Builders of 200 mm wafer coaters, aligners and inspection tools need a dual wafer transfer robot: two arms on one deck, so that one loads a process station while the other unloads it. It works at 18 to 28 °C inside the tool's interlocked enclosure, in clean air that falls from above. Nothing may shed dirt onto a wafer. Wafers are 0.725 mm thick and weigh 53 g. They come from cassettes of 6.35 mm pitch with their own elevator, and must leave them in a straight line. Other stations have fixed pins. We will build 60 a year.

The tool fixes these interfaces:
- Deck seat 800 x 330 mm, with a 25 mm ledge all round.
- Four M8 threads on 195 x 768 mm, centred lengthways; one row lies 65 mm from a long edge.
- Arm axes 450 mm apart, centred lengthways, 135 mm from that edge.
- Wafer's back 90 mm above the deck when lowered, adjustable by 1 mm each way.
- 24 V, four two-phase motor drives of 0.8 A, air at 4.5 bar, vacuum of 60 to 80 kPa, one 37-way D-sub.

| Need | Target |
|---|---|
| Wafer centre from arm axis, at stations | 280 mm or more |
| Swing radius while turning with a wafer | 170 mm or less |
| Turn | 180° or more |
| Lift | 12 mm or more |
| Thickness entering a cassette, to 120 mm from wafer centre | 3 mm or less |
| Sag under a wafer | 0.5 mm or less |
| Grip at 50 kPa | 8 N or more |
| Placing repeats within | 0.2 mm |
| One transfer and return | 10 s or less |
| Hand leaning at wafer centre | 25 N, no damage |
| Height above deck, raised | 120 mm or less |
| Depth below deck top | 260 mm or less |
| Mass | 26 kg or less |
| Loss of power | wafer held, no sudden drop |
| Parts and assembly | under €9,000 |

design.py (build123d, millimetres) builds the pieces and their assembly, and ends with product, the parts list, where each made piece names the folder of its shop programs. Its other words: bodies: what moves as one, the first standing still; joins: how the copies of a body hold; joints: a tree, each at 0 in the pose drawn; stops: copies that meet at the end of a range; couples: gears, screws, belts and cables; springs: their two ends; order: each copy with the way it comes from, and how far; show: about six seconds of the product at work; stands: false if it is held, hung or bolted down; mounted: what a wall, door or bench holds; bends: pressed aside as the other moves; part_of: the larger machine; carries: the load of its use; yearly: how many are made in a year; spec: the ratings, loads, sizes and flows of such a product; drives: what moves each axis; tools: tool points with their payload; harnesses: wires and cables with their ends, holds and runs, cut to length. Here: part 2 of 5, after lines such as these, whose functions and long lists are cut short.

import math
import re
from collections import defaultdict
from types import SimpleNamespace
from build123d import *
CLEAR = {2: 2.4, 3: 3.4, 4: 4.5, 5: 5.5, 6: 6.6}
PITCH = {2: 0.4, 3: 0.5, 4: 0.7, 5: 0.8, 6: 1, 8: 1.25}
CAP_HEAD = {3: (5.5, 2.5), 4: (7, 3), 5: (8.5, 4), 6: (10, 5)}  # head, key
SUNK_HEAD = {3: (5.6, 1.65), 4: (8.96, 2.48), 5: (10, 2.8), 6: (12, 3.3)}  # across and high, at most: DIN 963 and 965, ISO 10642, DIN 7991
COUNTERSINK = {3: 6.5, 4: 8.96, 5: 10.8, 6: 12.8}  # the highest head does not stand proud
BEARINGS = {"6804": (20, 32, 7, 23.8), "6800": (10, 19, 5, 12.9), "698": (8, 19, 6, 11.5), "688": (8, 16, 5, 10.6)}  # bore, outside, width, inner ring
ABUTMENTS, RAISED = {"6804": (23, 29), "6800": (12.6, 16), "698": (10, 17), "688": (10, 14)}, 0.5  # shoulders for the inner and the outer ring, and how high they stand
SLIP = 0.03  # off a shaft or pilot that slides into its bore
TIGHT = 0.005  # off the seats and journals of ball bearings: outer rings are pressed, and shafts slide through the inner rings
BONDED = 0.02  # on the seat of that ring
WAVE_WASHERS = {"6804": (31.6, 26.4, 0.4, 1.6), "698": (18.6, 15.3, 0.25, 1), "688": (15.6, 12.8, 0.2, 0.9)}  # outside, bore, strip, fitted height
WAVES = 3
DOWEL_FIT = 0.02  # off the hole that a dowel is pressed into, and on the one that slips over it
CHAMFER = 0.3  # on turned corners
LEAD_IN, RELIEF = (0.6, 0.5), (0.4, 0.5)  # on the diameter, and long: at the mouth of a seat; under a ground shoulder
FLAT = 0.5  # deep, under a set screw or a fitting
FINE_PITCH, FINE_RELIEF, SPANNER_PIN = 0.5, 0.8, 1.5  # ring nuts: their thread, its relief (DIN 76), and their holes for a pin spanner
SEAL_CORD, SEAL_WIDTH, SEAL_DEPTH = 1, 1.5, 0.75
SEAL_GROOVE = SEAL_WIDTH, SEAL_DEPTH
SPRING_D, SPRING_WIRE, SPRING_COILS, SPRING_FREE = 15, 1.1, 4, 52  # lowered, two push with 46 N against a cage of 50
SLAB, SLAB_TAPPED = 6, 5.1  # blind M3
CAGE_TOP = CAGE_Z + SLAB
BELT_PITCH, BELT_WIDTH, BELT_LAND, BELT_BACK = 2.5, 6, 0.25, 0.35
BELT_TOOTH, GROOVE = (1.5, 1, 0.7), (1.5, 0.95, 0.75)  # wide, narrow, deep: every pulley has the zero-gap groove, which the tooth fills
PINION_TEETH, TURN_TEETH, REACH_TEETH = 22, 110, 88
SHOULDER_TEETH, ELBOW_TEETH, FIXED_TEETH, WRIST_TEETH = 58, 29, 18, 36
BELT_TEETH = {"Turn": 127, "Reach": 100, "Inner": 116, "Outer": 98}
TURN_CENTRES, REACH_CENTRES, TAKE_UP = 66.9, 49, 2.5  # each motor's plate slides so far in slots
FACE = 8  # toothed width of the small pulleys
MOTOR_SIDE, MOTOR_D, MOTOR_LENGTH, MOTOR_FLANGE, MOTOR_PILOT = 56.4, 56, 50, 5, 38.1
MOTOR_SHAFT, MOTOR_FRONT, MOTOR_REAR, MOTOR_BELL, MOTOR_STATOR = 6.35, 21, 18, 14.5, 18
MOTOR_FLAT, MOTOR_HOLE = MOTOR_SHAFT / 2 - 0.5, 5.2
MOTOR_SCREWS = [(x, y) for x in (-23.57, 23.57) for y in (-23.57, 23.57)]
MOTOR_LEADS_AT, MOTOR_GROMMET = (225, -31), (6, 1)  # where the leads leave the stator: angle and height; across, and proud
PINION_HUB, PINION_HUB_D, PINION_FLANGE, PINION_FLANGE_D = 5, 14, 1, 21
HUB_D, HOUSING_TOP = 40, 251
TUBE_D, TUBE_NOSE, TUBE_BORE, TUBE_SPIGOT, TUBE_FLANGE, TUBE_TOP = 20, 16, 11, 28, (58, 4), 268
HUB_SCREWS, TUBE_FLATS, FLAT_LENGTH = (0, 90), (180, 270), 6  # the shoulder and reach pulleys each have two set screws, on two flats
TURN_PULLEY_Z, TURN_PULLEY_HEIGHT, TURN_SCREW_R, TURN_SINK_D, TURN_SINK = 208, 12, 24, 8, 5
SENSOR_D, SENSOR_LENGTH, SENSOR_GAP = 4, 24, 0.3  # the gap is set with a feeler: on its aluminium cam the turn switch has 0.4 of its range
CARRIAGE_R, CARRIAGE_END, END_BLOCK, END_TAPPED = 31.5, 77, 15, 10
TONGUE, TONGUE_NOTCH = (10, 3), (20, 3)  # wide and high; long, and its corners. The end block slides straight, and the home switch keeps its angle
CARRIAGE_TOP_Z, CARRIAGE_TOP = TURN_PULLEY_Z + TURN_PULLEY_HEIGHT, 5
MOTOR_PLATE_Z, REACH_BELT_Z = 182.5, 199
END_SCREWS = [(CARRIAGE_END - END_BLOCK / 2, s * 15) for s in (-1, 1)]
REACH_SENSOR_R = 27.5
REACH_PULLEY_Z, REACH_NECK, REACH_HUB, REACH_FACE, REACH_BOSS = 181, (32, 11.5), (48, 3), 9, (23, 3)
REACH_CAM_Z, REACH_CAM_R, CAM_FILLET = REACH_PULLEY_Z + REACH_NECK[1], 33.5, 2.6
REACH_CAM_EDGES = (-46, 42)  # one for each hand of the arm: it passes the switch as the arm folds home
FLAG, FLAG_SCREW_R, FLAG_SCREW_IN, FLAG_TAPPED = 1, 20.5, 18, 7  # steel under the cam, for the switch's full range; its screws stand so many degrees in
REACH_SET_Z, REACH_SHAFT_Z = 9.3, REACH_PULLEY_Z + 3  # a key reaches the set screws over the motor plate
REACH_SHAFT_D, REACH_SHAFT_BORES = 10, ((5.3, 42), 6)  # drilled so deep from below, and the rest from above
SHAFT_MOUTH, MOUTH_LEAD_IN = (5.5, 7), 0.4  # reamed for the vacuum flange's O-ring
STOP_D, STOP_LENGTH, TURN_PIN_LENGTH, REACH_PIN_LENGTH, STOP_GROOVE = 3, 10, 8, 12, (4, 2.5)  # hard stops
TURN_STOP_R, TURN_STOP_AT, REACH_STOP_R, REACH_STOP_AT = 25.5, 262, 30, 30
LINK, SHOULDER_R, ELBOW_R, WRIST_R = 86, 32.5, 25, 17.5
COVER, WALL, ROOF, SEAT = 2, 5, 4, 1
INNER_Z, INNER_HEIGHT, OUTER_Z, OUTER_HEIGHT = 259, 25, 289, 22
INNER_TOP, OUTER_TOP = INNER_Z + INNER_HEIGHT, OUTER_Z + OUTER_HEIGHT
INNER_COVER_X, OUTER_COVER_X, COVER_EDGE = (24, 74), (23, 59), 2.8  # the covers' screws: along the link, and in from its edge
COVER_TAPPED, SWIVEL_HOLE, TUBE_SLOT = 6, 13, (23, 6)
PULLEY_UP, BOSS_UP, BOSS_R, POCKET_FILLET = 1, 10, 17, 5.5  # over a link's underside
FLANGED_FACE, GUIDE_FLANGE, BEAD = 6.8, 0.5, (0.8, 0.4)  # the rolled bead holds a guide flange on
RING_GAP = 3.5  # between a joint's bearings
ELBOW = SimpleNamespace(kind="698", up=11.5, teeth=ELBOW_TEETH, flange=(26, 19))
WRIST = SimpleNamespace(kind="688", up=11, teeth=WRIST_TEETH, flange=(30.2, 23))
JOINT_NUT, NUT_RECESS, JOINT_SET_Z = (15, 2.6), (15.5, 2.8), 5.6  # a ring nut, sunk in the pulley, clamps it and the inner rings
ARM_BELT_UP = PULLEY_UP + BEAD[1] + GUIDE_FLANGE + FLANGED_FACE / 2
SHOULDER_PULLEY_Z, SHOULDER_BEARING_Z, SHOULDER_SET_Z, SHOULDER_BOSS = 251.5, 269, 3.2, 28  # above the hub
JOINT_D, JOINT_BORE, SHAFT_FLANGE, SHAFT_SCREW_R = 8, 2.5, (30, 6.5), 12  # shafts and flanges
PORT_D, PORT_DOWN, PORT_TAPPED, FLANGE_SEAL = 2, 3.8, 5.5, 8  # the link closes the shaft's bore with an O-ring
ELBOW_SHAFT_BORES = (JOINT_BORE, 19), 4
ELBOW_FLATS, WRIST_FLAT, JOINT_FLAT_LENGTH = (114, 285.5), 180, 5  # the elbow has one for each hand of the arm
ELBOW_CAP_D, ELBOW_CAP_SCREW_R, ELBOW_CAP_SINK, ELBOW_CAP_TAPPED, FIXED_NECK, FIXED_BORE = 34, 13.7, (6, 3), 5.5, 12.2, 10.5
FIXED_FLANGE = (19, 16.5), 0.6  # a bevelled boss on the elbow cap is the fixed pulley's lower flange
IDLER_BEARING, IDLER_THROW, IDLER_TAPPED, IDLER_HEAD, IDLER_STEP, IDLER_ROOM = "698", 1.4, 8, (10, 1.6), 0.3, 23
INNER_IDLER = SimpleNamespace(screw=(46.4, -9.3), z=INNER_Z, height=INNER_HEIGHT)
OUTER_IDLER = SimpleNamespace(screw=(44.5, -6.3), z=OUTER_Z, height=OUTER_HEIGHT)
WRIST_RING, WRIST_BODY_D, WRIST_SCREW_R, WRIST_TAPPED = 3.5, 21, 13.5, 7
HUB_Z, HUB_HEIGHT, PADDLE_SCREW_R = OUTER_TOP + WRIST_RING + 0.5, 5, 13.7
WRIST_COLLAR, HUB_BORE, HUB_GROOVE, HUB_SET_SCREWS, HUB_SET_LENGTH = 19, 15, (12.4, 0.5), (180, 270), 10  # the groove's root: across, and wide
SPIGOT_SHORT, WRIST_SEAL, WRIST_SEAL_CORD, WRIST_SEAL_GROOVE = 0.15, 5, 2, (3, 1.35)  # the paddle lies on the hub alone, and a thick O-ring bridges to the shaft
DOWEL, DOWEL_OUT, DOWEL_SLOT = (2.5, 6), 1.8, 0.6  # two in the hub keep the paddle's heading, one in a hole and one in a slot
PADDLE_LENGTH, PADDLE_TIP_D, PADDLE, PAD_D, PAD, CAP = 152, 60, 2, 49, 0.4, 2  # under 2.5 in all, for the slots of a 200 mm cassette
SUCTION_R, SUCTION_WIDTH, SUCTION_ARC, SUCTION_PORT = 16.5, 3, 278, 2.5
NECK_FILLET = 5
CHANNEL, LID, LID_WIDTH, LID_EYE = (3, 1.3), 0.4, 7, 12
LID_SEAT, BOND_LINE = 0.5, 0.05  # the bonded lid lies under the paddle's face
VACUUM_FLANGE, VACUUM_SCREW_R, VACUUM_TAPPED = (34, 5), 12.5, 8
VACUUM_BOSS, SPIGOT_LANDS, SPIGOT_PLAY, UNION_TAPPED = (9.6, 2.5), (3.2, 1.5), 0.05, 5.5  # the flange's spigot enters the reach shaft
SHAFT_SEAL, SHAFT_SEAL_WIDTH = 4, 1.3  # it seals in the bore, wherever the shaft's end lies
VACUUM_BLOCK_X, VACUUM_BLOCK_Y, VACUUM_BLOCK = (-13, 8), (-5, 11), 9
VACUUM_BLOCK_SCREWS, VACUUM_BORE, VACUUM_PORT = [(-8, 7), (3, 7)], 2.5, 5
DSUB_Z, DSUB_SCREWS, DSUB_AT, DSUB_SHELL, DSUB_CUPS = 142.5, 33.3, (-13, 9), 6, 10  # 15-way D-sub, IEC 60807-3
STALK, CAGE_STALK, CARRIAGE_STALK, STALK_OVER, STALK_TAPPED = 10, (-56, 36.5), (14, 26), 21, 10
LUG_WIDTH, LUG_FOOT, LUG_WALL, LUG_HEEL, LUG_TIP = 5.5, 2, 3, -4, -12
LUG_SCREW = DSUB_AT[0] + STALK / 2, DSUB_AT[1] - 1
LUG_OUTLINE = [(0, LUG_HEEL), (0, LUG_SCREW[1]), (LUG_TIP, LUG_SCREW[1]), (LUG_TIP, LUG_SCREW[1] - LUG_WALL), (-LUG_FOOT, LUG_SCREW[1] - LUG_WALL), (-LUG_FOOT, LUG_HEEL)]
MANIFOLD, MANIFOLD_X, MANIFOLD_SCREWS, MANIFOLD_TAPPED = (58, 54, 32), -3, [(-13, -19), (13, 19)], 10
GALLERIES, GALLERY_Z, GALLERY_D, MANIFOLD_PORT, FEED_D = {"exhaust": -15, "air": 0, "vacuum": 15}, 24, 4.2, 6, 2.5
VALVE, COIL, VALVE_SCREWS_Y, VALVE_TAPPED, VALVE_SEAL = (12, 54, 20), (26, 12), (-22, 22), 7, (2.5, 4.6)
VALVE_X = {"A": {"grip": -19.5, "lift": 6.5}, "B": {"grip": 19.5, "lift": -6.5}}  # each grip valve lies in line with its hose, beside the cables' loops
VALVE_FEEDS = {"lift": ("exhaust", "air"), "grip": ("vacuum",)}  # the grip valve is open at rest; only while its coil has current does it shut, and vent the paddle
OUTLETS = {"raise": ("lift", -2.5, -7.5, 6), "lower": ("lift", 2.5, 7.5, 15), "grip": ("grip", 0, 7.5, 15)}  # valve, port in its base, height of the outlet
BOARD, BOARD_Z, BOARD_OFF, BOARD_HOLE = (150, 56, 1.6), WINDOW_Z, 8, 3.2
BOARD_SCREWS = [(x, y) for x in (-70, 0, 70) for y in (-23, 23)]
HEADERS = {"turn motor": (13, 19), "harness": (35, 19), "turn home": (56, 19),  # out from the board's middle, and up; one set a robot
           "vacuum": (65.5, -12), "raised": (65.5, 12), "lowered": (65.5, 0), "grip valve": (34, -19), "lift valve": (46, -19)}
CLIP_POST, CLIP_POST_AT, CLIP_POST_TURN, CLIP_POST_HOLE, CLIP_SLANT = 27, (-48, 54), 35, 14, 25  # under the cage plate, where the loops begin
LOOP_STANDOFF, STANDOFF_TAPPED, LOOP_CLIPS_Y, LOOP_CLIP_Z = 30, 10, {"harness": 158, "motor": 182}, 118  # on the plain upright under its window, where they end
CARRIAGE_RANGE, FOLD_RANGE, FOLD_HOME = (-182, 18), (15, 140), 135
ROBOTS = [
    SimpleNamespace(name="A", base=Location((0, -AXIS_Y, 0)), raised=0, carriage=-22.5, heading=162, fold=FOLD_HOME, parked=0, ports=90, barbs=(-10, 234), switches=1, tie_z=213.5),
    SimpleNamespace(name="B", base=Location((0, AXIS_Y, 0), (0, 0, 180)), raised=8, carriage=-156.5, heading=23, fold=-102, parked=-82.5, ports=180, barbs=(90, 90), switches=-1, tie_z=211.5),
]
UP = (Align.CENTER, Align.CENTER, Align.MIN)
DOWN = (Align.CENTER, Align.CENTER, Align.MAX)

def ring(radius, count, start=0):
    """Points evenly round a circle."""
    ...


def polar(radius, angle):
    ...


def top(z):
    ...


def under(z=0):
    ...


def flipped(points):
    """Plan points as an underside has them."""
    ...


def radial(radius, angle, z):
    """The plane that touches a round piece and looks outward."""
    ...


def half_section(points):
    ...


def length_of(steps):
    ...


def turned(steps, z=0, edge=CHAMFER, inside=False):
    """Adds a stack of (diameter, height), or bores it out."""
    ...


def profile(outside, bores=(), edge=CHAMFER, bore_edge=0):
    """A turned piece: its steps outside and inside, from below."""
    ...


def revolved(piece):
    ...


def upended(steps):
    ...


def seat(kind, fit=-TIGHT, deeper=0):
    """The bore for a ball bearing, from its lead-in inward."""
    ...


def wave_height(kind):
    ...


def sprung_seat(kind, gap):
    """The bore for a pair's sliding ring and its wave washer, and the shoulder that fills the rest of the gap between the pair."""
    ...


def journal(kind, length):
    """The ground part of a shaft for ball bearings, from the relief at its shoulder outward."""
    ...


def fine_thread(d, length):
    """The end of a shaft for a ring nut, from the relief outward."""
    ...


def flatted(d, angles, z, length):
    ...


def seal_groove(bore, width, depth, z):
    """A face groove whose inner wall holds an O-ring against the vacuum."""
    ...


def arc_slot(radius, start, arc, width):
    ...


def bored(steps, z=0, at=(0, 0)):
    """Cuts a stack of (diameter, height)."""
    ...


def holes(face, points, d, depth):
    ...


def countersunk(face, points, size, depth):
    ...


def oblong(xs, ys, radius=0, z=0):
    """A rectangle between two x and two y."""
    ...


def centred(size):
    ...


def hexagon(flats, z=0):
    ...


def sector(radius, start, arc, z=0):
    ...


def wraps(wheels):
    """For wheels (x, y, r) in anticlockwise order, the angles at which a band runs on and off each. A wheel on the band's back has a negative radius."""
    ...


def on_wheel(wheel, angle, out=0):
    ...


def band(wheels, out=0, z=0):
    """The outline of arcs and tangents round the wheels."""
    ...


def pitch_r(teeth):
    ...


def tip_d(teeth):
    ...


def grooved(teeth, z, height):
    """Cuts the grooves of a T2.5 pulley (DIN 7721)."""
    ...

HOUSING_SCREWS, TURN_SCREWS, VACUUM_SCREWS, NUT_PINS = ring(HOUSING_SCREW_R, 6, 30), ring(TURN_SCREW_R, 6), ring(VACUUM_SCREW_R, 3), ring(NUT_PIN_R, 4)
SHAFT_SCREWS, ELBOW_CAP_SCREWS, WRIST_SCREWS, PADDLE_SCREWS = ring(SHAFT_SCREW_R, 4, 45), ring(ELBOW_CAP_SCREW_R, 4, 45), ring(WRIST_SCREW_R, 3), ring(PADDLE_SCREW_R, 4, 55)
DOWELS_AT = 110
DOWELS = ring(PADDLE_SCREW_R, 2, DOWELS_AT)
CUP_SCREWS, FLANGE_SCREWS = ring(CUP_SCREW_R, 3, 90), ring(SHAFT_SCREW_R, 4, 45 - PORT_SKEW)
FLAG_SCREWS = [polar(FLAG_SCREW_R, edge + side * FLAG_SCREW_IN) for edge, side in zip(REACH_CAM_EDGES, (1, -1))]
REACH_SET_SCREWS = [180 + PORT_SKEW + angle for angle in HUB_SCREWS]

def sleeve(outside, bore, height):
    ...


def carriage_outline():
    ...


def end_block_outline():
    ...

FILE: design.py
def make_carriage_block():
    height = CARRIAGE_TOP_Z - MOTOR_PLATE_Z - SLAB
    with BuildPart() as block:
        extrude(end_block_outline(), height)
        extrude(oblong(centred(END_BLOCK), centred(TONGUE[0] - SLIP), z=height), TONGUE[1])
        for end in (top(height), under()):
            holes(end, [(0, y) for _, y in END_SCREWS], 4, END_TAPPED)
    return block.part


def make_reach_motor_plate():
    with BuildPart() as plate:
        extrude(carriage_outline(), SLAB)
        bored([(REACH_NECK[0] + 8, SLAB)])
        bored([(MOTOR_PILOT + 0.1, SLAB)], at=(REACH_CENTRES, 0))
        holes(top(SLAB), [(REACH_CENTRES + x, y) for x, y in MOTOR_SCREWS], 5, SLAB)
        holes(top(SLAB), [(-REACH_SENSOR_R, 0)], SENSOR_D, SLAB)
        countersunk(top(SLAB), [CARRIAGE_STALK], 4, SLAB)
        countersunk(under(), END_SCREWS, 4, SLAB)
    return plate.part


def reach_range(r):
    return sorted(r.hand * a - r.fold for a in FOLD_RANGE)


def cam_angle(r):
    """How the reach pulley stands in the carriage: its cam points away from the inner link, with a groove to the belt."""
    tooth = 360 / REACH_TEETH
    return tooth * round((r.heading + r.fold - r.carriage + 180) / tooth)


def stop_grooves():
    """The turn pulley's pin runs in one groove or the other, as the arm folds."""
    width = STOP_GROOVE[0]
    play = math.degrees((width - STOP_D) / 2 / REACH_STOP_R)
    return [arc_slot(REACH_STOP_R, REACH_STOP_AT - cam_angle(r) - reach_range(r)[1] + play, FOLD_RANGE[1] - FOLD_RANGE[0] - 2 * play, width) for r in ROBOTS]


def reach_cam(corner=CAM_FILLET):
    with BuildSketch() as cam:
        Circle(REACH_HUB[0] / 2)
        add(sector(REACH_CAM_R, REACH_CAM_EDGES[0], REACH_CAM_EDGES[1] - REACH_CAM_EDGES[0]))
        fillet([cam.vertices().sort_by_distance((*polar(REACH_HUB[0] / 2, angle), 0))[0] for angle in REACH_CAM_EDGES], corner)
    return cam.sketch


def reach_pulley_profile(hub_d=REACH_HUB[0]):
    steps, height = [REACH_NECK, (hub_d, REACH_HUB[1]), (tip_d(REACH_TEETH), REACH_FACE), REACH_BOSS], TURN_PULLEY_Z - REACH_PULLEY_Z
    return profile([*steps, (ABUTMENTS["6800"][0], height - length_of(steps))], [(REACH_SHAFT_D, height)], edge=0, bore_edge=0.2)


def make_reach_pulley():
    teeth_z = REACH_NECK[1] + REACH_HUB[1]
    with BuildPart() as pulley:
        revolved(reach_pulley_profile())
        with BuildSketch(top(REACH_NECK[1])):  # it carries the home flag
            add(reach_cam())
            Circle(REACH_SHAFT_D / 2, mode=Mode.SUBTRACT)
        extrude(amount=REACH_HUB[1])
        for groove in stop_grooves():
            extrude(Pos(Z=teeth_z + REACH_FACE) * groove, STOP_GROOVE[1], dir=(0, 0, -1), mode=Mode.SUBTRACT)
        holes(under(), VACUUM_SCREWS, 3, VACUUM_TAPPED)
        holes(under(REACH_NECK[1]), flipped(FLAG_SCREWS), 2, FLAG_TAPPED)
        for angle in REACH_SET_SCREWS:
            holes(radial(REACH_NECK[0] / 2, angle, REACH_SET_Z), [(0, 0)], 4, REACH_NECK[0] / 2)
        grooved(REACH_TEETH, teeth_z, REACH_FACE)
    return pulley.part


def make_home_flag():
    """Its edges trip the reach home switch."""
    with BuildPart() as flag:
        extrude(sector(REACH_CAM_R, REACH_CAM_EDGES[0], REACH_CAM_EDGES[1] - REACH_CAM_EDGES[0]), FLAG)
        bored([(REACH_NECK[0] + 1, FLAG)])
        holes(top(FLAG), FLAG_SCREWS, CLEAR[2], FLAG)
    return flag.part


def vacuum_flange_profile():
    lower, upper = ((SHAFT_MOUTH[0] - SPIGOT_PLAY, land) for land in SPIGOT_LANDS)
    outside = [VACUUM_FLANGE, VACUUM_BOSS, lower, (SHAFT_SEAL, SHAFT_SEAL_WIDTH), upper]
    return profile(outside, [(5, UNION_TAPPED), (PORT_D, length_of(outside) - UNION_TAPPED)])


def make_vacuum_flange():
    height = VACUUM_FLANGE[1]
    with BuildPart() as flange:
        revolved(vacuum_flange_profile())
        holes(top(height), VACUUM_SCREWS, CLEAR[3], height)
    return flange.part


def make_vacuum_block():
    with BuildPart() as block:
        extrude(oblong(VACUUM_BLOCK_X, VACUUM_BLOCK_Y), VACUUM_BLOCK)
        holes(top(VACUUM_BLOCK), [(0, 0)], 5, VACUUM_PORT + 1)
        for x, angle in zip(VACUUM_BLOCK_X, (180, 0)):
            end = radial(abs(x), angle, VACUUM_BLOCK / 2)
            holes(end, [(0, 0)], VACUUM_BORE, abs(x))
            holes(end, [(0, 0)], 5, VACUUM_PORT)
        holes(top(VACUUM_BLOCK), VACUUM_BLOCK_SCREWS, 3, VACUUM_BLOCK)
    return block.part


def stalk(middle):
    """A square bar that holds a D-sub, whose middle is so far from the bar's screwed end."""
    with BuildPart() as bar:
        Box(STALK, STALK, middle + STALK_OVER, align=UP)
        holes(under(), [(0, 0)], 4, STALK_TAPPED)
        holes(radial(STALK / 2, 0, middle), [(z, 0) for z in centred(DSUB_SCREWS)], 3, STALK)
    return bar.part


def make_cage_connector_post():
    return stalk(DSUB_Z - CAGE_TOP)


def make_carriage_connector_post():
    return stalk(MOTOR_PLATE_Z - DSUB_Z)

def make_clip_post():
    """Hangs under the cage plate and takes the pull of both loops, so that nothing moves in the notch."""
    with BuildPart() as bar:
        Box(STALK, STALK, CLIP_POST, align=UP)
        holes(under(), [(0, 0)], 4, STALK_TAPPED)
        holes(radial(STALK / 2, 0, CLIP_POST_HOLE), [(0, 0)], 3, STALK)
    return bar.part


def make_connector_lug():
    """An angle from the post to the D-sub's flange; its origin is where its screw enters the post."""
    with BuildPart() as lug:
        with BuildSketch():
            Polygon(*LUG_OUTLINE, align=None)
        extrude(amount=LUG_WIDTH / 2, both=True)
        holes(radial(0, 0, 0), [(0, 0)], CLEAR[3], LUG_FOOT)
        holes(Plane((*LUG_SCREW, 0), z_dir=(0, 1, 0)), [(0, 0)], 3, LUG_WALL)
    return lug.part


# ======== Arm

INNER_ENDS = [(0, 0, SHOULDER_R), (LINK, 0, ELBOW_R)]
OUTER_ENDS = [(0, 0, ELBOW_R), (LINK, 0, WRIST_R)]
WRIST_ROOM = [(OUTER_IDLER.screw[0], 0, WRIST_R - 3), (LINK, 0, WRIST_R - 2)]  # thinner walls round the wrist pulley


def on_flanks(ends, xs):
    (_, _, root), (_, _, tip) = ends
    taper = math.asin((root - tip) / LINK)
    return [(x, side * (root - COVER_EDGE - x * math.sin(taper)) / math.cos(taper)) for x in xs for side in (-1, 1)]


INNER_COVER_SCREWS = [(COVER_EDGE - SHOULDER_R, 0), (LINK + ELBOW_R - COVER_EDGE, 0), *on_flanks(INNER_ENDS, INNER_COVER_X)]
OUTER_COVER_SCREWS = on_flanks(OUTER_ENDS, OUTER_COVER_X)


def at_tip(points):
    return [(LINK + x, y) for x, y in points]


def deep_pocket(ends):
    with BuildSketch() as deep:
        add(band(ends, -WALL))
        with Locations((LINK - BOSS_R, 0)):
            Rectangle(LINK, LINK, align=(Align.MIN, Align.CENTER), mode=Mode.SUBTRACT)
        fillet(deep.vertices().group_by(Axis.X)[-1], POCKET_FILLET)
    return deep.sketch


def link_shell(ends, height, cover_screws, idler):
    """A link, pocketed from below, with a boss at its far end and a seat for its shaft's flange."""
    extrude(band(ends), height)
    extrude(band(ends, -WALL), BOSS_UP, mode=Mode.SUBTRACT)
    extrude(deep_pocket(ends), height - ROOF, mode=Mode.SUBTRACT)
    bored([(IDLER_ROOM, BOSS_UP)], at=idler.screw)
    bored([(SHAFT_FLANGE[0], SEAT)], height - ROOF)
    countersunk(top(height), [*SHAFT_SCREWS, idler.screw], 3, ROOF)
    holes(under(), cover_screws, 2, COVER_TAPPED)


def bearing_stack(joint):
    """Over the link's underside: the lower bearing, the spacers, the upper bearing, and the shaft's shoulder."""
    width = BEARINGS[joint.kind][2]
    return joint.up, joint.up + width, joint.up + width + RING_GAP, joint.up + 2 * width + RING_GAP


ELBOW_SEATS = [(BEARINGS[ELBOW.kind][1] - TIGHT, BEARINGS[ELBOW.kind][2]), (BEARINGS[ELBOW.kind][1] + BONDED, INNER_HEIGHT - bearing_stack(ELBOW)[1])]


def make_inner_link():
    bore = ELBOW_SEATS[-1][0]
    sink_d, sink = ELBOW_CAP_SINK
    with BuildPart() as link:
        link_shell(INNER_ENDS, INNER_HEIGHT, INNER_COVER_SCREWS, INNER_IDLER)
        bored([(ABUTMENTS[ELBOW.kind][1], ELBOW.up), *ELBOW_SEATS], at=(LINK, 0))
        with Locations((LINK, 0, INNER_HEIGHT)):  # lead-in
            Cone(bore / 2, bore / 2 + CHAMFER, CHAMFER, align=DOWN, mode=Mode.SUBTRACT)
        holes(under(), at_tip(ELBOW_CAP_SCREWS), CLEAR[3], INNER_HEIGHT)
        holes(under(BOSS_UP), at_tip(ELBOW_CAP_SCREWS), sink_d, sink)
    return link.part


def make_outer_link():
    with BuildPart() as link:
        link_shell(OUTER_ENDS, OUTER_HEIGHT, OUTER_COVER_SCREWS, OUTER_IDLER)
        extrude(band(WRIST_ROOM), BOSS_UP, mode=Mode.SUBTRACT)
        bored([(WRIST_BODY_D, OUTER_HEIGHT)], at=(LINK, 0))
        with Locations((LINK, 0, OUTER_HEIGHT)):  # lead-in
            Cone(WRIST_BODY_D / 2, WRIST_BODY_D / 2 + CHAMFER, CHAMFER, align=DOWN, mode=Mode.SUBTRACT)
        holes(top(OUTER_HEIGHT), at_tip(WRIST_SCREWS), 3, WRIST_TAPPED)
    return link.part


def link_cover(ends, hub_hole, screws):
    with BuildPart() as cover:
        extrude(band(ends), COVER)
        bored([(hub_hole, COVER)])
        with BuildSketch():  # the swivel and its tube come through here
            with Locations((LINK, 0)):
                Circle(SWIVEL_HOLE / 2)
            SlotCenterPoint((LINK - TUBE_SLOT[0] / 2, 0), (LINK, 0), TUBE_SLOT[1])
        extrude(amount=COVER, mode=Mode.SUBTRACT)
        holes(top(COVER), screws, CLEAR[2], COVER)
    return cover.part


def make_inner_cover():
    return link_cover(INNER_ENDS, HUB_D + 1, INNER_COVER_SCREWS)


def make_outer_cover():
    return link_cover(OUTER_ENDS, ELBOW_CAP_D + 1, OUTER_COVER_SCREWS)


def flanged_profile(bores, steps):
    ((lower_d, lower), upper_d), outside = bores, [*steps, (SHAFT_FLANGE[0] - SLIP, SHAFT_FLANGE[1])]
    cone = 0.3 * (upper_d - lower_d)  # left by the drill's point
    return profile(outside, [(lower_d, lower), ((lower_d, upper_d), cone), (upper_d, length_of(outside) - lower - cone)], edge=0.2)


def shaft_port(top_z):
    return radial(SHAFT_FLANGE[0] / 2 - FLAT, 0, top_z - PORT_DOWN)


def flanged_shaft(shaft):
    """A hollow shaft under a flange with a vacuum port; the origin is its lower end."""
    flange_d, flange = SHAFT_FLANGE
    revolved(shaft)
    seal_groove(FLANGE_SEAL, *SEAL_GROOVE, shaft.length)
    holes(top(shaft.length), FLANGE_SCREWS, 3, flange)
    flatted(flange_d, [0], shaft.length - flange / 2, flange)
    holes(shaft_port(shaft.length), [(0, 0)], PORT_D, flange_d / 2 - FLAT)
    holes(shaft_port(shaft.length), [(0, 0)], 3, PORT_TAPPED)


def reach_shaft_profile():
    """The journal for the pulley and the lower bearing, a waist, and the upper bearing's journal and shoulder."""
    width, ground, waist = BEARINGS["6800"][2], REACH_SHAFT_D - TIGHT, REACH_SHAFT_D - RELIEF[0]
    return flanged_profile(REACH_SHAFT_BORES,
                           [(ground, TURN_PULLEY_Z + width - REACH_SHAFT_Z), ((ground, waist), RELIEF[1]),
                            (waist, SHOULDER_BEARING_Z - TURN_PULLEY_Z - width - 2 * RELIEF[1]), ((waist, ground), RELIEF[1]), *upended(journal("6800", width)),
                            (ABUTMENTS["6800"][0], INNER_TOP - ROOF + SEAT - SHAFT_FLANGE[1] - SHOULDER_BEARING_Z - width)])


REACH_FLATS_Z = REACH_PULLEY_Z + REACH_SET_Z - REACH_SHAFT_Z


def make_reach_shaft():
    mouth, depth = SHAFT_MOUTH
    with BuildPart() as shaft:
        flanged_shaft(reach_shaft_profile())
        turned([((mouth + 2 * MOUTH_LEAD_IN, mouth), MOUTH_LEAD_IN), (mouth, depth - MOUTH_LEAD_IN)], edge=0, inside=True)
        flatted(REACH_SHAFT_D, HUB_SCREWS, REACH_FLATS_Z, FLAT_LENGTH)
    return shaft.part


JOINT_THREAD = NUT_RECESS[1] + FINE_PITCH + FINE_RELIEF


def joint_journal(joint):
    """A joint's shaft up to its shoulder: the nut's thread, a lead-in, and one journal for pulley and bearings."""
    steps = [*upended(fine_thread(JOINT_D, JOINT_THREAD)), ((JOINT_D - FINE_RELIEF, JOINT_D - TIGHT), LEAD_IN[1])]
    return [*steps, *upended(journal(joint.kind, bearing_stack(joint)[-1] - PULLEY_UP - length_of(steps)))]


def elbow_shaft_profile():
    neck = OUTER_TOP - ROOF + SEAT - SHAFT_FLANGE[1] - INNER_Z - bearing_stack(ELBOW)[-1]
    return flanged_profile(ELBOW_SHAFT_BORES, [*joint_journal(ELBOW), (ABUTMENTS[ELBOW.kind][0], neck)])


def make_elbow_shaft():
    with BuildPart() as shaft:
        flanged_shaft(elbow_shaft_profile())
        holes(under(), [(0, 0)], 3, PORT_TAPPED)
        flatted(JOINT_D, ELBOW_FLATS, JOINT_SET_Z, JOINT_FLAT_LENGTH)
    return shaft.part


def wrist_shaft_profile():
    """Over the journal: the collar, and the hub's spigot with its V groove."""
    spigot, (root, land) = HUB_BORE - SLIP, HUB_GROOVE
    flank, collar = (spigot - root) / 2, HUB_Z - OUTER_Z - bearing_stack(WRIST)[-1] - RAISED
    return profile([*joint_journal(WRIST), (ABUTMENTS[WRIST.kind][0], RAISED), (WRIST_COLLAR, collar), (spigot, HUB_HEIGHT / 2 - land - flank),
                    ((spigot, root), flank), HUB_GROOVE, ((root, spigot), flank), (spigot, HUB_HEIGHT / 2 - flank - SPIGOT_SHORT)], edge=0.2)


def make_wrist_shaft():
    length = wrist_shaft_profile().length
    with BuildPart() as shaft:
        revolved(wrist_shaft_profile())
        bored([(3, PORT_TAPPED), (JOINT_BORE, length - PORT_TAPPED)])
        flatted(JOINT_D, [WRIST_FLAT], JOINT_SET_Z, JOINT_FLAT_LENGTH)
        seal_groove(WRIST_SEAL, *WRIST_SEAL_GROOVE, length)
    return shaft.part


SPANNER_HOLES = ring((JOINT_D + JOINT_NUT[0]) / 4, 2)


def joint_nut_profile():
    return profile([JOINT_NUT], [(JOINT_D, JOINT_NUT[1])], edge=0.2)


def make_joint_nut():
    with BuildPart() as nut:
        revolved(joint_nut_profile())
        holes(top(JOINT_NUT[1]), SPANNER_HOLES, SPANNER_PIN, JOINT_NUT[1])
    return nut.part


SHOULDER_HUB = INNER_Z + ARM_BELT_UP - FACE / 2 - SHOULDER_PULLEY_Z


def shoulder_pulley_profile():
    bores = [(TUBE_NOSE, SHOULDER_BEARING_Z - SHOULDER_PULLEY_Z), *upended(seat("6800"))]
    return profile([(HUB_D, SHOULDER_HUB), (tip_d(SHOULDER_TEETH), FACE), (SHOULDER_BOSS, length_of(bores) - SHOULDER_HUB - FACE)], bores, edge=0, bore_edge=CHAMFER)


def make_shoulder_pulley():
    """Stands still on the turn tube while the inner link swings round it."""
    with BuildPart() as pulley:
        revolved(shoulder_pulley_profile())
        for angle in HUB_SCREWS:
            holes(radial(HUB_D / 2, angle, SHOULDER_SET_Z), [(0, 0)], 4, HUB_D / 2)
        grooved(SHOULDER_TEETH, SHOULDER_HUB, FACE)
    return pulley.part


PULLEY_RIM = BEAD[1] + GUIDE_FLANGE + FLANGED_FACE  # where a joint pulley's teeth end, under its upper flange


def joint_pulley_profile(joint, rolled=True):
    """A spigot takes each guide flange, and its rim is rolled over it; the ring nut lies in a recess below."""
    spigot, height = joint.flange[1], joint.up - PULLEY_UP
    end = [((spigot - BEAD[0], spigot + BEAD[0]), BEAD[1]), (spigot, GUIDE_FLANGE)] if rolled else [(spigot, BEAD[1] + GUIDE_FLANGE)]
    steps = [*end, (tip_d(joint.teeth), FLANGED_FACE), *upended(end)]
    return profile([*steps, (ABUTMENTS[joint.kind][0], height - length_of(steps))], [NUT_RECESS, (JOINT_D, height - NUT_RECESS[1])], edge=0, bore_edge=0.2)


def mid_tooth(teeth):
    """The angle of a joint pulley's set screw, which takes the place of one tooth."""
    return 360 * (teeth // 2 + 0.5) / teeth


def make_joint_pulley(joint, rolled=True):
    teeth = joint.teeth
    with BuildPart() as pulley:
        revolved(joint_pulley_profile(joint, rolled))
        grooved(teeth, PULLEY_RIM - FLANGED_FACE, FLANGED_FACE)
        holes(radial(pitch_r(teeth), mid_tooth(teeth), JOINT_SET_Z), [(0, 0)], 3, pitch_r(teeth))
    return pulley.part


def make_guide_flange(joint):
    outside, spigot = joint.flange
    return sleeve(outside, spigot + 0.1, GUIDE_FLANGE)


ELBOW_CAP_TOP = OUTER_Z + ARM_BELT_UP - FLANGED_FACE / 2
FIXED_PULLEY_Z = INNER_Z + bearing_stack(ELBOW)[-1] + RAISED


def elbow_cap_profile():
    return profile([(ELBOW_CAP_D, ELBOW_CAP_TOP - FIXED_FLANGE[1] - INNER_TOP), FIXED_FLANGE],
                   [(ELBOW_SEATS[-1][0], FIXED_PULLEY_Z - INNER_TOP), (FIXED_NECK, ELBOW_CAP_TOP - FIXED_PULLEY_Z)], bore_edge=0.2)


def make_elbow_cap():
    """Centred on the upper bearing and screwed flat on the link, it carries the fixed pulley up into the outer link."""
    cap = elbow_cap_profile()
    with BuildPart() as part:
        revolved(cap)
        holes(under(), ELBOW_CAP_SCREWS, 3, ELBOW_CAP_TAPPED)
    return part.part


def fixed_pulley_profile():
    neck, length = FIXED_NECK - SLIP, ELBOW_CAP_TOP - FIXED_PULLEY_Z
    return profile([((FIXED_NECK - LEAD_IN[0], neck), LEAD_IN[1]), (neck, length - LEAD_IN[1]), (tip_d(FIXED_TEETH), FACE)], [(FIXED_BORE, length + FACE)], edge=0)


def make_fixed_pulley():
    with BuildPart() as pulley:
        revolved(fixed_pulley_profile())
        grooved(FIXED_TEETH, ELBOW_CAP_TOP - FIXED_PULLEY_Z, FACE)
    return pulley.part


def elbow_spacer_profile():
    length = RING_GAP - wave_height(ELBOW.kind)
    return profile([(BEARINGS[ELBOW.kind][1] - 0.1, length)], [(ABUTMENTS[ELBOW.kind][1] - 0.5, length)], edge=0)


def make_elbow_spacer():
    with BuildPart() as spacer:  # between the elbow's lower outer ring and its wave washer
        revolved(elbow_spacer_profile())
    return spacer.part


def inner_spacer_profile(kind, gap):
    return profile([(ABUTMENTS[kind][0], gap)], [(BEARINGS[kind][0] + 0.1, gap)], edge=0)


def make_inner_spacer(kind, gap):
    with BuildPart() as spacer:  # between the inner rings of a pair of bearings
        revolved(inner_spacer_profile(kind, gap))
    return spacer.part


def idler_axis(idler):
    return idler.screw[0] - IDLER_THROW, idler.screw[1]


IDLER_UP = ARM_BELT_UP - BEARINGS[IDLER_BEARING][2] / 2
IDLER_STUD_UP = IDLER_UP - IDLER_STEP - IDLER_HEAD[1]


def idler_stud_profile(idler):
    """The head, a step for the inner ring, and the shank."""
    flats, head = IDLER_HEAD
    return profile([(flats + 2, head), (flats - 0.2, IDLER_STEP), (BEARINGS[IDLER_BEARING][0] - SLIP, idler.height - ROOF - IDLER_UP)], edge=0.1)


def make_idler_stud(idler):
    stud = idler_stud_profile(idler)
    with BuildPart() as part:
        revolved(stud)
        extrude(hexagon(IDLER_HEAD[0]), stud.length, mode=Mode.INTERSECT)
        holes(top(stud.length), [(IDLER_THROW, 0)], 3, IDLER_TAPPED)
    return part.part


def wrist_housing_profile():
    outside = [(WRIST_BODY_D - SLIP, OUTER_HEIGHT - WRIST.up), (2 * WRIST_R, WRIST_RING)]
    seats = [*sprung_seat(WRIST.kind, RING_GAP), *upended(seat(WRIST.kind))]
    return profile(outside, [*seats, (WRIST_COLLAR + 0.8, length_of(outside) - length_of(seats))])


def make_wrist_housing():
    with BuildPart() as housing:
        revolved(wrist_housing_profile())
        countersunk(top(wrist_housing_profile().length), WRIST_SCREWS, 3, WRIST_RING)
    return housing.part


def paddle_hub_profile():
    return profile([(2 * WRIST_R, HUB_HEIGHT)], [(HUB_BORE, HUB_HEIGHT)], bore_edge=CHAMFER)


def make_paddle_hub():
    with BuildPart() as hub:
        revolved(paddle_hub_profile())
        holes(top(HUB_HEIGHT), PADDLE_SCREWS, 3, HUB_HEIGHT)
        holes(top(HUB_HEIGHT), DOWELS, DOWEL[0] - DOWEL_FIT, HUB_HEIGHT)
        for angle in HUB_SET_SCREWS:
            holes(radial(WRIST_R, angle, HUB_HEIGHT / 2), [(0, 0)], 3, WRIST_R)
    return hub.part


def lid_outline(out=0):
    with BuildSketch() as outline:
        SlotCenterPoint(((PADDLE_LENGTH - SUCTION_R) / 2, 0), (0, 0), LID_WIDTH + 2 * out)
        Circle(LID_EYE / 2 + out)
    return outline.sketch


def paddle_outline():
    with BuildSketch() as outline:
        SlotCenterPoint((PADDLE_LENGTH / 2, 0), (0, 0), 2 * WRIST_R)
        with Locations((PADDLE_LENGTH, 0)):
            Circle(PADDLE_TIP_D / 2)
        fillet(outline.vertices().filter_by_position(Axis.X, PADDLE_LENGTH / 2, PADDLE_LENGTH - 1), NECK_FILLET)
    return outline.sketch


def suction_groove():
    return Pos(PADDLE_LENGTH, 0, PADDLE) * arc_slot(SUCTION_R, 180 - SUCTION_ARC / 2, SUCTION_ARC, SUCTION_WIDTH)


def dowel_slot():
    with BuildSketch() as slot:
        with Locations(DOWELS[1]):
            SlotCenterToCenter(DOWEL_SLOT, DOWEL[0] + DOWEL_FIT, rotation=DOWELS_AT)
    return slot.sketch


def make_paddle():
    port = PADDLE_LENGTH - SUCTION_R
    with BuildPart() as paddle:
        extrude(paddle_outline(), PADDLE)
        with Locations((PADDLE_LENGTH, 0, PADDLE)):  # the pad takes the back of a 200 mm wafer (SEMI M1)
            Cylinder(PAD_D / 2, PAD, align=UP)
        extrude(suction_groove(), PAD, dir=(0, 0, 1), mode=Mode.SUBTRACT)
        with BuildSketch():
            SlotCenterPoint((port / 2, 0), (0, 0), CHANNEL[0])
        extrude(amount=CHANNEL[1], mode=Mode.SUBTRACT)
        extrude(lid_outline(), LID_SEAT, mode=Mode.SUBTRACT)
        holes(top(PADDLE), [(port, 0)], SUCTION_PORT, PADDLE)
        holes(top(PADDLE), PADDLE_SCREWS, CLEAR[3], PADDLE)
        holes(top(PADDLE), DOWELS[:1], DOWEL[0] + DOWEL_FIT, PADDLE)
        extrude(dowel_slot(), PADDLE, mode=Mode.SUBTRACT)
    return paddle.part


def make_channel_lid():
    with BuildPart() as lid:
        extrude(lid_outline(-0.15), LID)
        bored([(JOINT_BORE, LID)])
    return lid.part


def paddle_cap_profile():
    return profile([(2 * WRIST_R, CAP)], edge=0.2)


def make_paddle_cap():
    with BuildPart() as cap:
        revolved(paddle_cap_profile())
        countersunk(top(CAP), PADDLE_SCREWS, 3, CAP)
    return cap.part


# ======== Services

def valve_ports(kind):
    """The ports in a valve's base, each with the height of the bore that it leads to."""
    return [(0, GALLERIES[name], GALLERY_Z) for name in VALVE_FEEDS[kind]] + [(x, y, z) for valve, x, y, z in OUTLETS.values() if valve == kind]


def gallery_end(name, side):
    return Plane((side * MANIFOLD[0] / 2, GALLERIES[name], GALLERY_Z), x_dir=(0, 0, 1), z_dir=(side, 0, 0))


def outlet(r, name):
    """A port in the manifold's face toward that robot."""
    (valve, x, _, z), side = OUTLETS[name], math.copysign(1, r.base.position.Y)
    return Plane((VALVE_X[r.name][valve] + x, side * MANIFOLD[1] / 2, z), x_dir=(0, 0, 1), z_dir=(0, side, 0))


VALVES = [(kind, x) for stations in VALVE_X.values() for kind, x in stations.items()]
VALVE_SCREWS = [(x, y) for _, x in VALVES for y in VALVE_SCREWS_Y]
FEED_HOLES = [((station + x, y), MANIFOLD[2] - z) for kind, station in VALVES for x, y, z in valve_ports(kind)]
OUTLET_BORES = [(outlet(r, name), abs(outlet(r, name).origin.Y - y) + FEED_D) for r in ROBOTS for name, (_, _, y, _) in OUTLETS.items()]


def make_manifold():
    """The valves' sub-base: three galleries run through under them, and each robot has three outlets."""
    length, _, height = MANIFOLD
    with BuildPart() as manifold:
        Box(*MANIFOLD, align=UP)
        for name in GALLERIES:
            holes(gallery_end(name, 1), [(0, 0)], GALLERY_D, length)
            for side in (-1, 1):
                holes(gallery_end(name, side), [(0, 0)], 5, MANIFOLD_PORT)
        for port, depth in OUTLET_BORES:
            holes(port, [(0, 0)], GALLERY_D, depth)
            holes(port, [(0, 0)], 5, MANIFOLD_PORT)
        for at, depth in FEED_HOLES:
            holes(top(height), [at], FEED_D, depth)
        holes(top(height), VALVE_SCREWS, 3, VALVE_TAPPED)
        holes(under(), flipped(MANIFOLD_SCREWS), 4, MANIFOLD_TAPPED)
    return manifold.part


FEED, PLUS, GROUND, SCREEN = "FEED", "+24V", "GND", "SCREEN"  # FEED is the host's 24 V, ahead of the board's fuse
INPUTS, COILS = ("reach home", "turn home", "raised", "lowered", "vacuum"), {"grip valve": ("release",), "lift valve": ("raise", "lower")}


def signal(r, name):
    return f"{r.name}_{name}".upper().replace(" ", "_")


def phases(r, motor):
    return [signal(r, f"{motor} {end}") for end in ("A1", "A2", "B1", "B2")]


def switch_nets(r, name):
    """A three-wire PNP switch."""
    return [PLUS, signal(r, name), GROUND]


def header_nets(r, name):
    """From pin 1 on."""
    if name == "turn motor":
        return phases(r, "turn")
    if name == "harness":
        return [*phases(r, "reach"), *switch_nets(r, "reach home"), GROUND, SCREEN]
    if name in COILS:
        return [PLUS, *(signal(r, f"{coil} coil") for coil in COILS[name])]
    return switch_nets(r, name)


def header_ref(r, name):
    return f"J{2 + len(HEADERS) * ROBOTS.index(r) + list(HEADERS).index(name)}"


def trunk_half(r):
    """From the ribbon's middle out: 24 V, commands, switches, 0 V as a guard, and the motors, with each winding's ends side by side."""
    return [FEED, *(signal(r, name) for names in (*COILS.values(), INPUTS) for name in names), GROUND, *phases(r, "turn"), *phases(r, "reach")]


TRUNK_REF, TRUNK_NETS = "J1", [*trunk_half(ROBOTS[1])[::-1], SCREEN, *trunk_half(ROBOTS[0])]


def make_interface_board():
    with BuildPart() as board:
        Box(*BOARD, align=UP)
        holes(top(BOARD[2]), BOARD_SCREWS, BOARD_HOLE, BOARD[2])
    return board.part


# ======== Bought parts

def shank(size, length, z=0, tip=None):
    lead, end = (size - tip) / 2 if tip else 0.6 * PITCH[size], z - length
    revolve(half_section([(0, end), (size / 2 - lead, end), (size / 2, end + lead), (size / 2, z), (0, z)]), Axis.Z)


def make_cap_screw(size, length):
    head, key = CAP_HEAD[size]
    with BuildPart() as screw:
        shank(size, length)
        Cylinder(head / 2, size, align=UP)
        chamfer(screw.edges().sort_by(Axis.Z)[-1], size / 12)
        extrude(hexagon(key, size), -0.55 * size, mode=Mode.SUBTRACT)
    return screw.part


def sunk_head_z(size):
    """The top of a countersunk head, from the face that it is sunk in."""
    return round(SUNK_HEAD[size][1] - (COUNTERSINK[size] - size) / 2, 2)


def make_sunk_screw(size, length, drive="socket"):
    """Its origin lies in the face that it is sunk in."""
    (head, height), z = SUNK_HEAD[size], sunk_head_z(size)
    cone = (head - size) / 2
    with BuildPart() as screw:
        shank(size, length, z)
        turned([((size, head), cone), (head, height - cone)], z - height, 0)
        if drive == "socket":
            extrude(hexagon({4: 2.5, 5: 3, 6: 4}[size], z), -0.44 * size, mode=Mode.SUBTRACT)
        elif drive == "slot":
            extrude(oblong(centred(head), centred(0.8), z=z), -0.7, mode=Mode.SUBTRACT)
        else:
            with Locations(top(z)), PolarLocations(0, 2, angular_range=180):
                Box(2.8, 0.7, 1.1, align=DOWN, mode=Mode.SUBTRACT)
    return screw.part


def make_cover_screw():
    with BuildPart() as screw:
        shank(2, 6)
        Cylinder(1.9, 1.4, align=UP)
        with Locations((0, 0, 1.4)):
            Box(3.8, 0.5, 1.4, mode=Mode.SUBTRACT)
    return screw.part

def make_plug_screw():
    """With its captive washer and spring washer."""
    with BuildPart() as screw:
        shank(3, 6)
        turned([(5.6, 0.6), (4.2, 0.3), (5.2, 0.7), (4.5, 2.6)], edge=0.1)
        with Locations((0, 0, 4.2)):
            Box(4.5, 0.8, 2, mode=Mode.SUBTRACT)
    return screw.part


def make_hex_screw(size, length, flats):
    head = 0.7 * size
    with BuildPart() as screw:
        turned([(flats / math.cos(math.pi / 6), head)], edge=0.07 * flats)
        extrude(hexagon(flats), head, mode=Mode.INTERSECT)
        shank(size, length)
    return screw.part


def make_set_screw(size, length, tip=None):
    with BuildPart() as screw:
        shank(size, length, tip=tip)
        extrude(hexagon(size / 2), -min(0.78 * size, 0.6 * length), mode=Mode.SUBTRACT)
    return screw.part


def make_spring_pin(length):
    """As it sits in its drilled hole; free, it is 3.4 across."""
    wall, slot = 0.6, 0.4
    with BuildPart() as pin:
        revolved(profile([(STOP_D, length)], [(STOP_D - 2 * wall, length)]))
        extrude(oblong(centred(slot), (-STOP_D, 0)), length, mode=Mode.SUBTRACT)
    return pin.part


def make_dowel(d, length):
    with BuildPart() as pin:
        turned([(d, length)], edge=d / 10)
    return pin.part


def make_wave_washer(kind):
    """As it is fitted, with its lower crests at z = 0; free, it is about twice as high."""
    outside, bore, strip, height = WAVE_WASHERS[kind]
    swing = (height - strip) / 2
    with BuildPart() as washer:
        with BuildLine(mode=Mode.PRIVATE):
            rims = [Spline(*[(*polar(d / 2, a), swing + polar(swing, WAVES * a)[0]) for a in range(0, 360, 10)], periodic=True) for d in (bore, outside)]
        extrude(Face.make_surface_from_curves(*[rim.edge() for rim in rims]), strip, dir=(0, 0, 1))
    return washer.part


def make_thin_nut(size, flats):
    with BuildPart() as nut:
        turned([(flats / math.cos(math.pi / 6), size / 2)], edge=0.07 * flats)
        extrude(hexagon(flats), size / 2, mode=Mode.INTERSECT)
        bored([(size, size / 2)])
    return nut.part


def make_standoff(flats, height, stud):
    with BuildPart() as standoff:
        shank(3, stud)
        extrude(hexagon(flats), height)
        holes(top(height), [(0, 0)], 3, height - 1)
    return standoff.part


def make_clip_standoff():
    with BuildPart() as standoff:
        extrude(hexagon(5.5), LOOP_STANDOFF)
        for face in (under(), top(LOOP_STANDOFF)):
            holes(face, [(0, 0)], 3, STANDOFF_TAPPED)
    return standoff.part


def make_circlip():
    with BuildPart() as clip:
        with BuildSketch():
            Circle(10)
            with Locations((0.4, 0)):
                Circle(8.2, mode=Mode.SUBTRACT)
            with Locations(polar(7.8, 28), polar(7.8, -28)):
                Circle(1.7)
                Circle(0.9, mode=Mode.SUBTRACT)
            Rectangle(12, 3.6, align=(Align.MIN, Align.CENTER), mode=Mode.SUBTRACT)
        extrude(amount=1)
    return clip.part


def make_bearing_ring(kind, which):
    bore, outside, width, race = BEARINGS[kind]
    with BuildPart() as bearing:
        revolved(profile([(race, width)], [(bore, width)], 0, 0.2) if which == "inner" else profile([(outside, width)], [(race + 0.16, width)], 0.2))
    return bearing.part


def make_o_ring(bore, cord=SEAL_CORD):
    with BuildPart() as seal:
        Torus((bore + cord) / 2, cord / 2)
    return seal.part


def make_lift_spring(length):
    """Closed ends of one turn, and the working turns between them."""
    closed, per_turn = SPRING_WIRE + 0.15, 12
    pitch = (length - SPRING_WIRE - 2 * closed) / SPRING_COILS
    turns = [k / per_turn for k in range((SPRING_COILS + 2) * per_turn + 1)]
    points = [(*polar(SPRING_D / 2, 360 * t), SPRING_WIRE / 2 + closed * t + (pitch - closed) * min(max(t - 1, 0), SPRING_COILS)) for t in turns]
    with BuildPart() as spring:
        with BuildLine():
            coil = Spline(*points)
        with BuildSketch(Plane(coil @ 0, z_dir=coil % 0)):
            Circle(SPRING_WIRE / 2)
        sweep()
    return spring.part


IDLER_R = BEARINGS[IDLER_BEARING][1] / 2 + BELT_BACK
BELT_WHEELS = {  # in the plan of the cage, the carriage and the two links
    "Turn": [(0, 0, pitch_r(TURN_TEETH)), (0, TURN_CENTRES, pitch_r(PINION_TEETH))],
    "Reach": [(0, 0, pitch_r(REACH_TEETH)), (REACH_CENTRES, 0, pitch_r(PINION_TEETH))],
    "Inner": [(0, 0, pitch_r(SHOULDER_TEETH)), (*idler_axis(INNER_IDLER), -IDLER_R), (LINK, 0, pitch_r(ELBOW_TEETH))],
    "Outer": [(LINK, 0, pitch_r(WRIST_TEETH)), (0, 0, pitch_r(FIXED_TEETH)), (*idler_axis(OUTER_IDLER), -IDLER_R)],
}
FIRST_GROOVE = {"Turn": ROBOTS[0].carriage, "Reach": 0, "Inner": ROBOTS[0].carriage + TUBE_FLATS[0] - ROBOTS[0].heading - ROBOTS[0].fold, "Outer": 0}  # of each belt's first wheel


def belt_legs(name):
    """For each wheel: the angle at which the belt runs on, the length that it wraps, and the run to the next."""
    wheels = BELT_WHEELS[name]
    return [(wheel, on, math.radians(off - on) * wheel[2], (on_wheel(after, off) - on_wheel(wheel, off)).length)
            for wheel, after, (on, off) in zip(wheels, wheels[1:] + wheels[:1], wraps(wheels))]


def first_tooth(name):
    """How far along its first wheel a belt has a tooth."""
    wheel, on, _, _ = belt_legs(name)[0]
    return math.radians(FIRST_GROOVE[name] - on) * wheel[2] % BELT_PITCH


def second_groove(name):
    """The least angle at which a belt's second wheel meshes with it."""
    (_, _, arc, run), (wheel, on, _, _) = belt_legs(name)[:2]
    return (on + math.degrees((first_tooth(name) - arc - run) / wheel[2])) % math.degrees(BELT_PITCH / wheel[2])


def make_belt(name):
    """A toothed belt on its pitch circles."""
    legs, teeth, start = belt_legs(name), BELT_TEETH[name], first_tooth(name)
    length = sum(arc + run for _, _, arc, run in legs)

    def point(along, out):
        along %= length
        for wheel, on, arc, run in legs:
            if along <= arc + run:
                angle = on + math.degrees(min(along, arc) / wheel[2])
                return on_wheel(wheel, angle, out) + Vector(polar(max(along - arc, 0), angle + 90))
            along -= arc + run

    wide, narrow, deep = BELT_TOOTH
    tooth = [(-wide / 2, 0), (-narrow / 2, deep), (narrow / 2, deep), (wide / 2, 0)]
    with BuildPart() as belt:
        extrude(band(BELT_WHEELS[name], BELT_BACK, -BELT_WIDTH / 2), BELT_WIDTH)
        with BuildSketch(top(-BELT_WIDTH / 2)):
            Polygon(*[point(start + k * length / teeth + u, -BELT_LAND - h) for k in range(teeth) for u, h in tooth], align=None)
        extrude(amount=BELT_WIDTH, mode=Mode.SUBTRACT)
    return belt.part


PINION_SET_SCREW = radial(PINION_HUB_D / 2, 0, PINION_HUB / 2)


def make_pinion():
    flange = PINION_FLANGE_D, PINION_FLANGE
    with BuildPart() as pinion:
        turned([(PINION_HUB_D, PINION_HUB), flange, (tip_d(PINION_TEETH), FACE), flange], edge=0)
        grooved(PINION_TEETH, PINION_HUB + PINION_FLANGE, FACE)
        bored([(MOTOR_SHAFT, PINION_HUB + 2 * PINION_FLANGE + FACE)])
        holes(PINION_SET_SCREW, [(0, 0)], 3, PINION_HUB_D / 2)
    return pinion.part


def make_motor_bell():
    with BuildPart() as bell:
        extrude(oblong(centred(MOTOR_SIDE), centred(MOTOR_SIDE), 4.5), -MOTOR_FLANGE)
        turned([(MOTOR_D, MOTOR_BELL), (MOTOR_PILOT, 1.6)], -MOTOR_BELL, 0.5)
        holes(top(0), MOTOR_SCREWS, MOTOR_HOLE, MOTOR_FLANGE)
        bored([(MOTOR_SHAFT + 0.1, MOTOR_BELL + 2)], -MOTOR_BELL)
    return bell.part


MOTOR_LEADS = radial(MOTOR_D / 2 + MOTOR_GROMMET[1], *MOTOR_LEADS_AT).location


def make_motor_case():
    """Stator and rear bell, with the grommet for the leads."""
    with BuildPart() as case:
        turned([(MOTOR_D, MOTOR_STATOR)], -MOTOR_BELL - MOTOR_STATOR, 0.5)
        turned([(MOTOR_D, MOTOR_LENGTH - MOTOR_BELL - MOTOR_STATOR)], -MOTOR_LENGTH, 0.5)
        bored([(MOTOR_SHAFT + 0.1, MOTOR_LENGTH)], -MOTOR_LENGTH)
        with Locations(MOTOR_LEADS):
            Cylinder(MOTOR_GROMMET[0] / 2, 2 * MOTOR_GROMMET[1], align=DOWN)
    return case.part


def make_motor_shaft():
    with BuildPart() as shaft:
        turned([(MOTOR_SHAFT, MOTOR_REAR + MOTOR_LENGTH + MOTOR_FRONT)], -MOTOR_LENGTH - MOTOR_REAR)
        extrude(oblong((MOTOR_FLAT, MOTOR_SHAFT), centred(MOTOR_SHAFT), z=4), MOTOR_FRONT, mode=Mode.SUBTRACT)
    return shaft.part
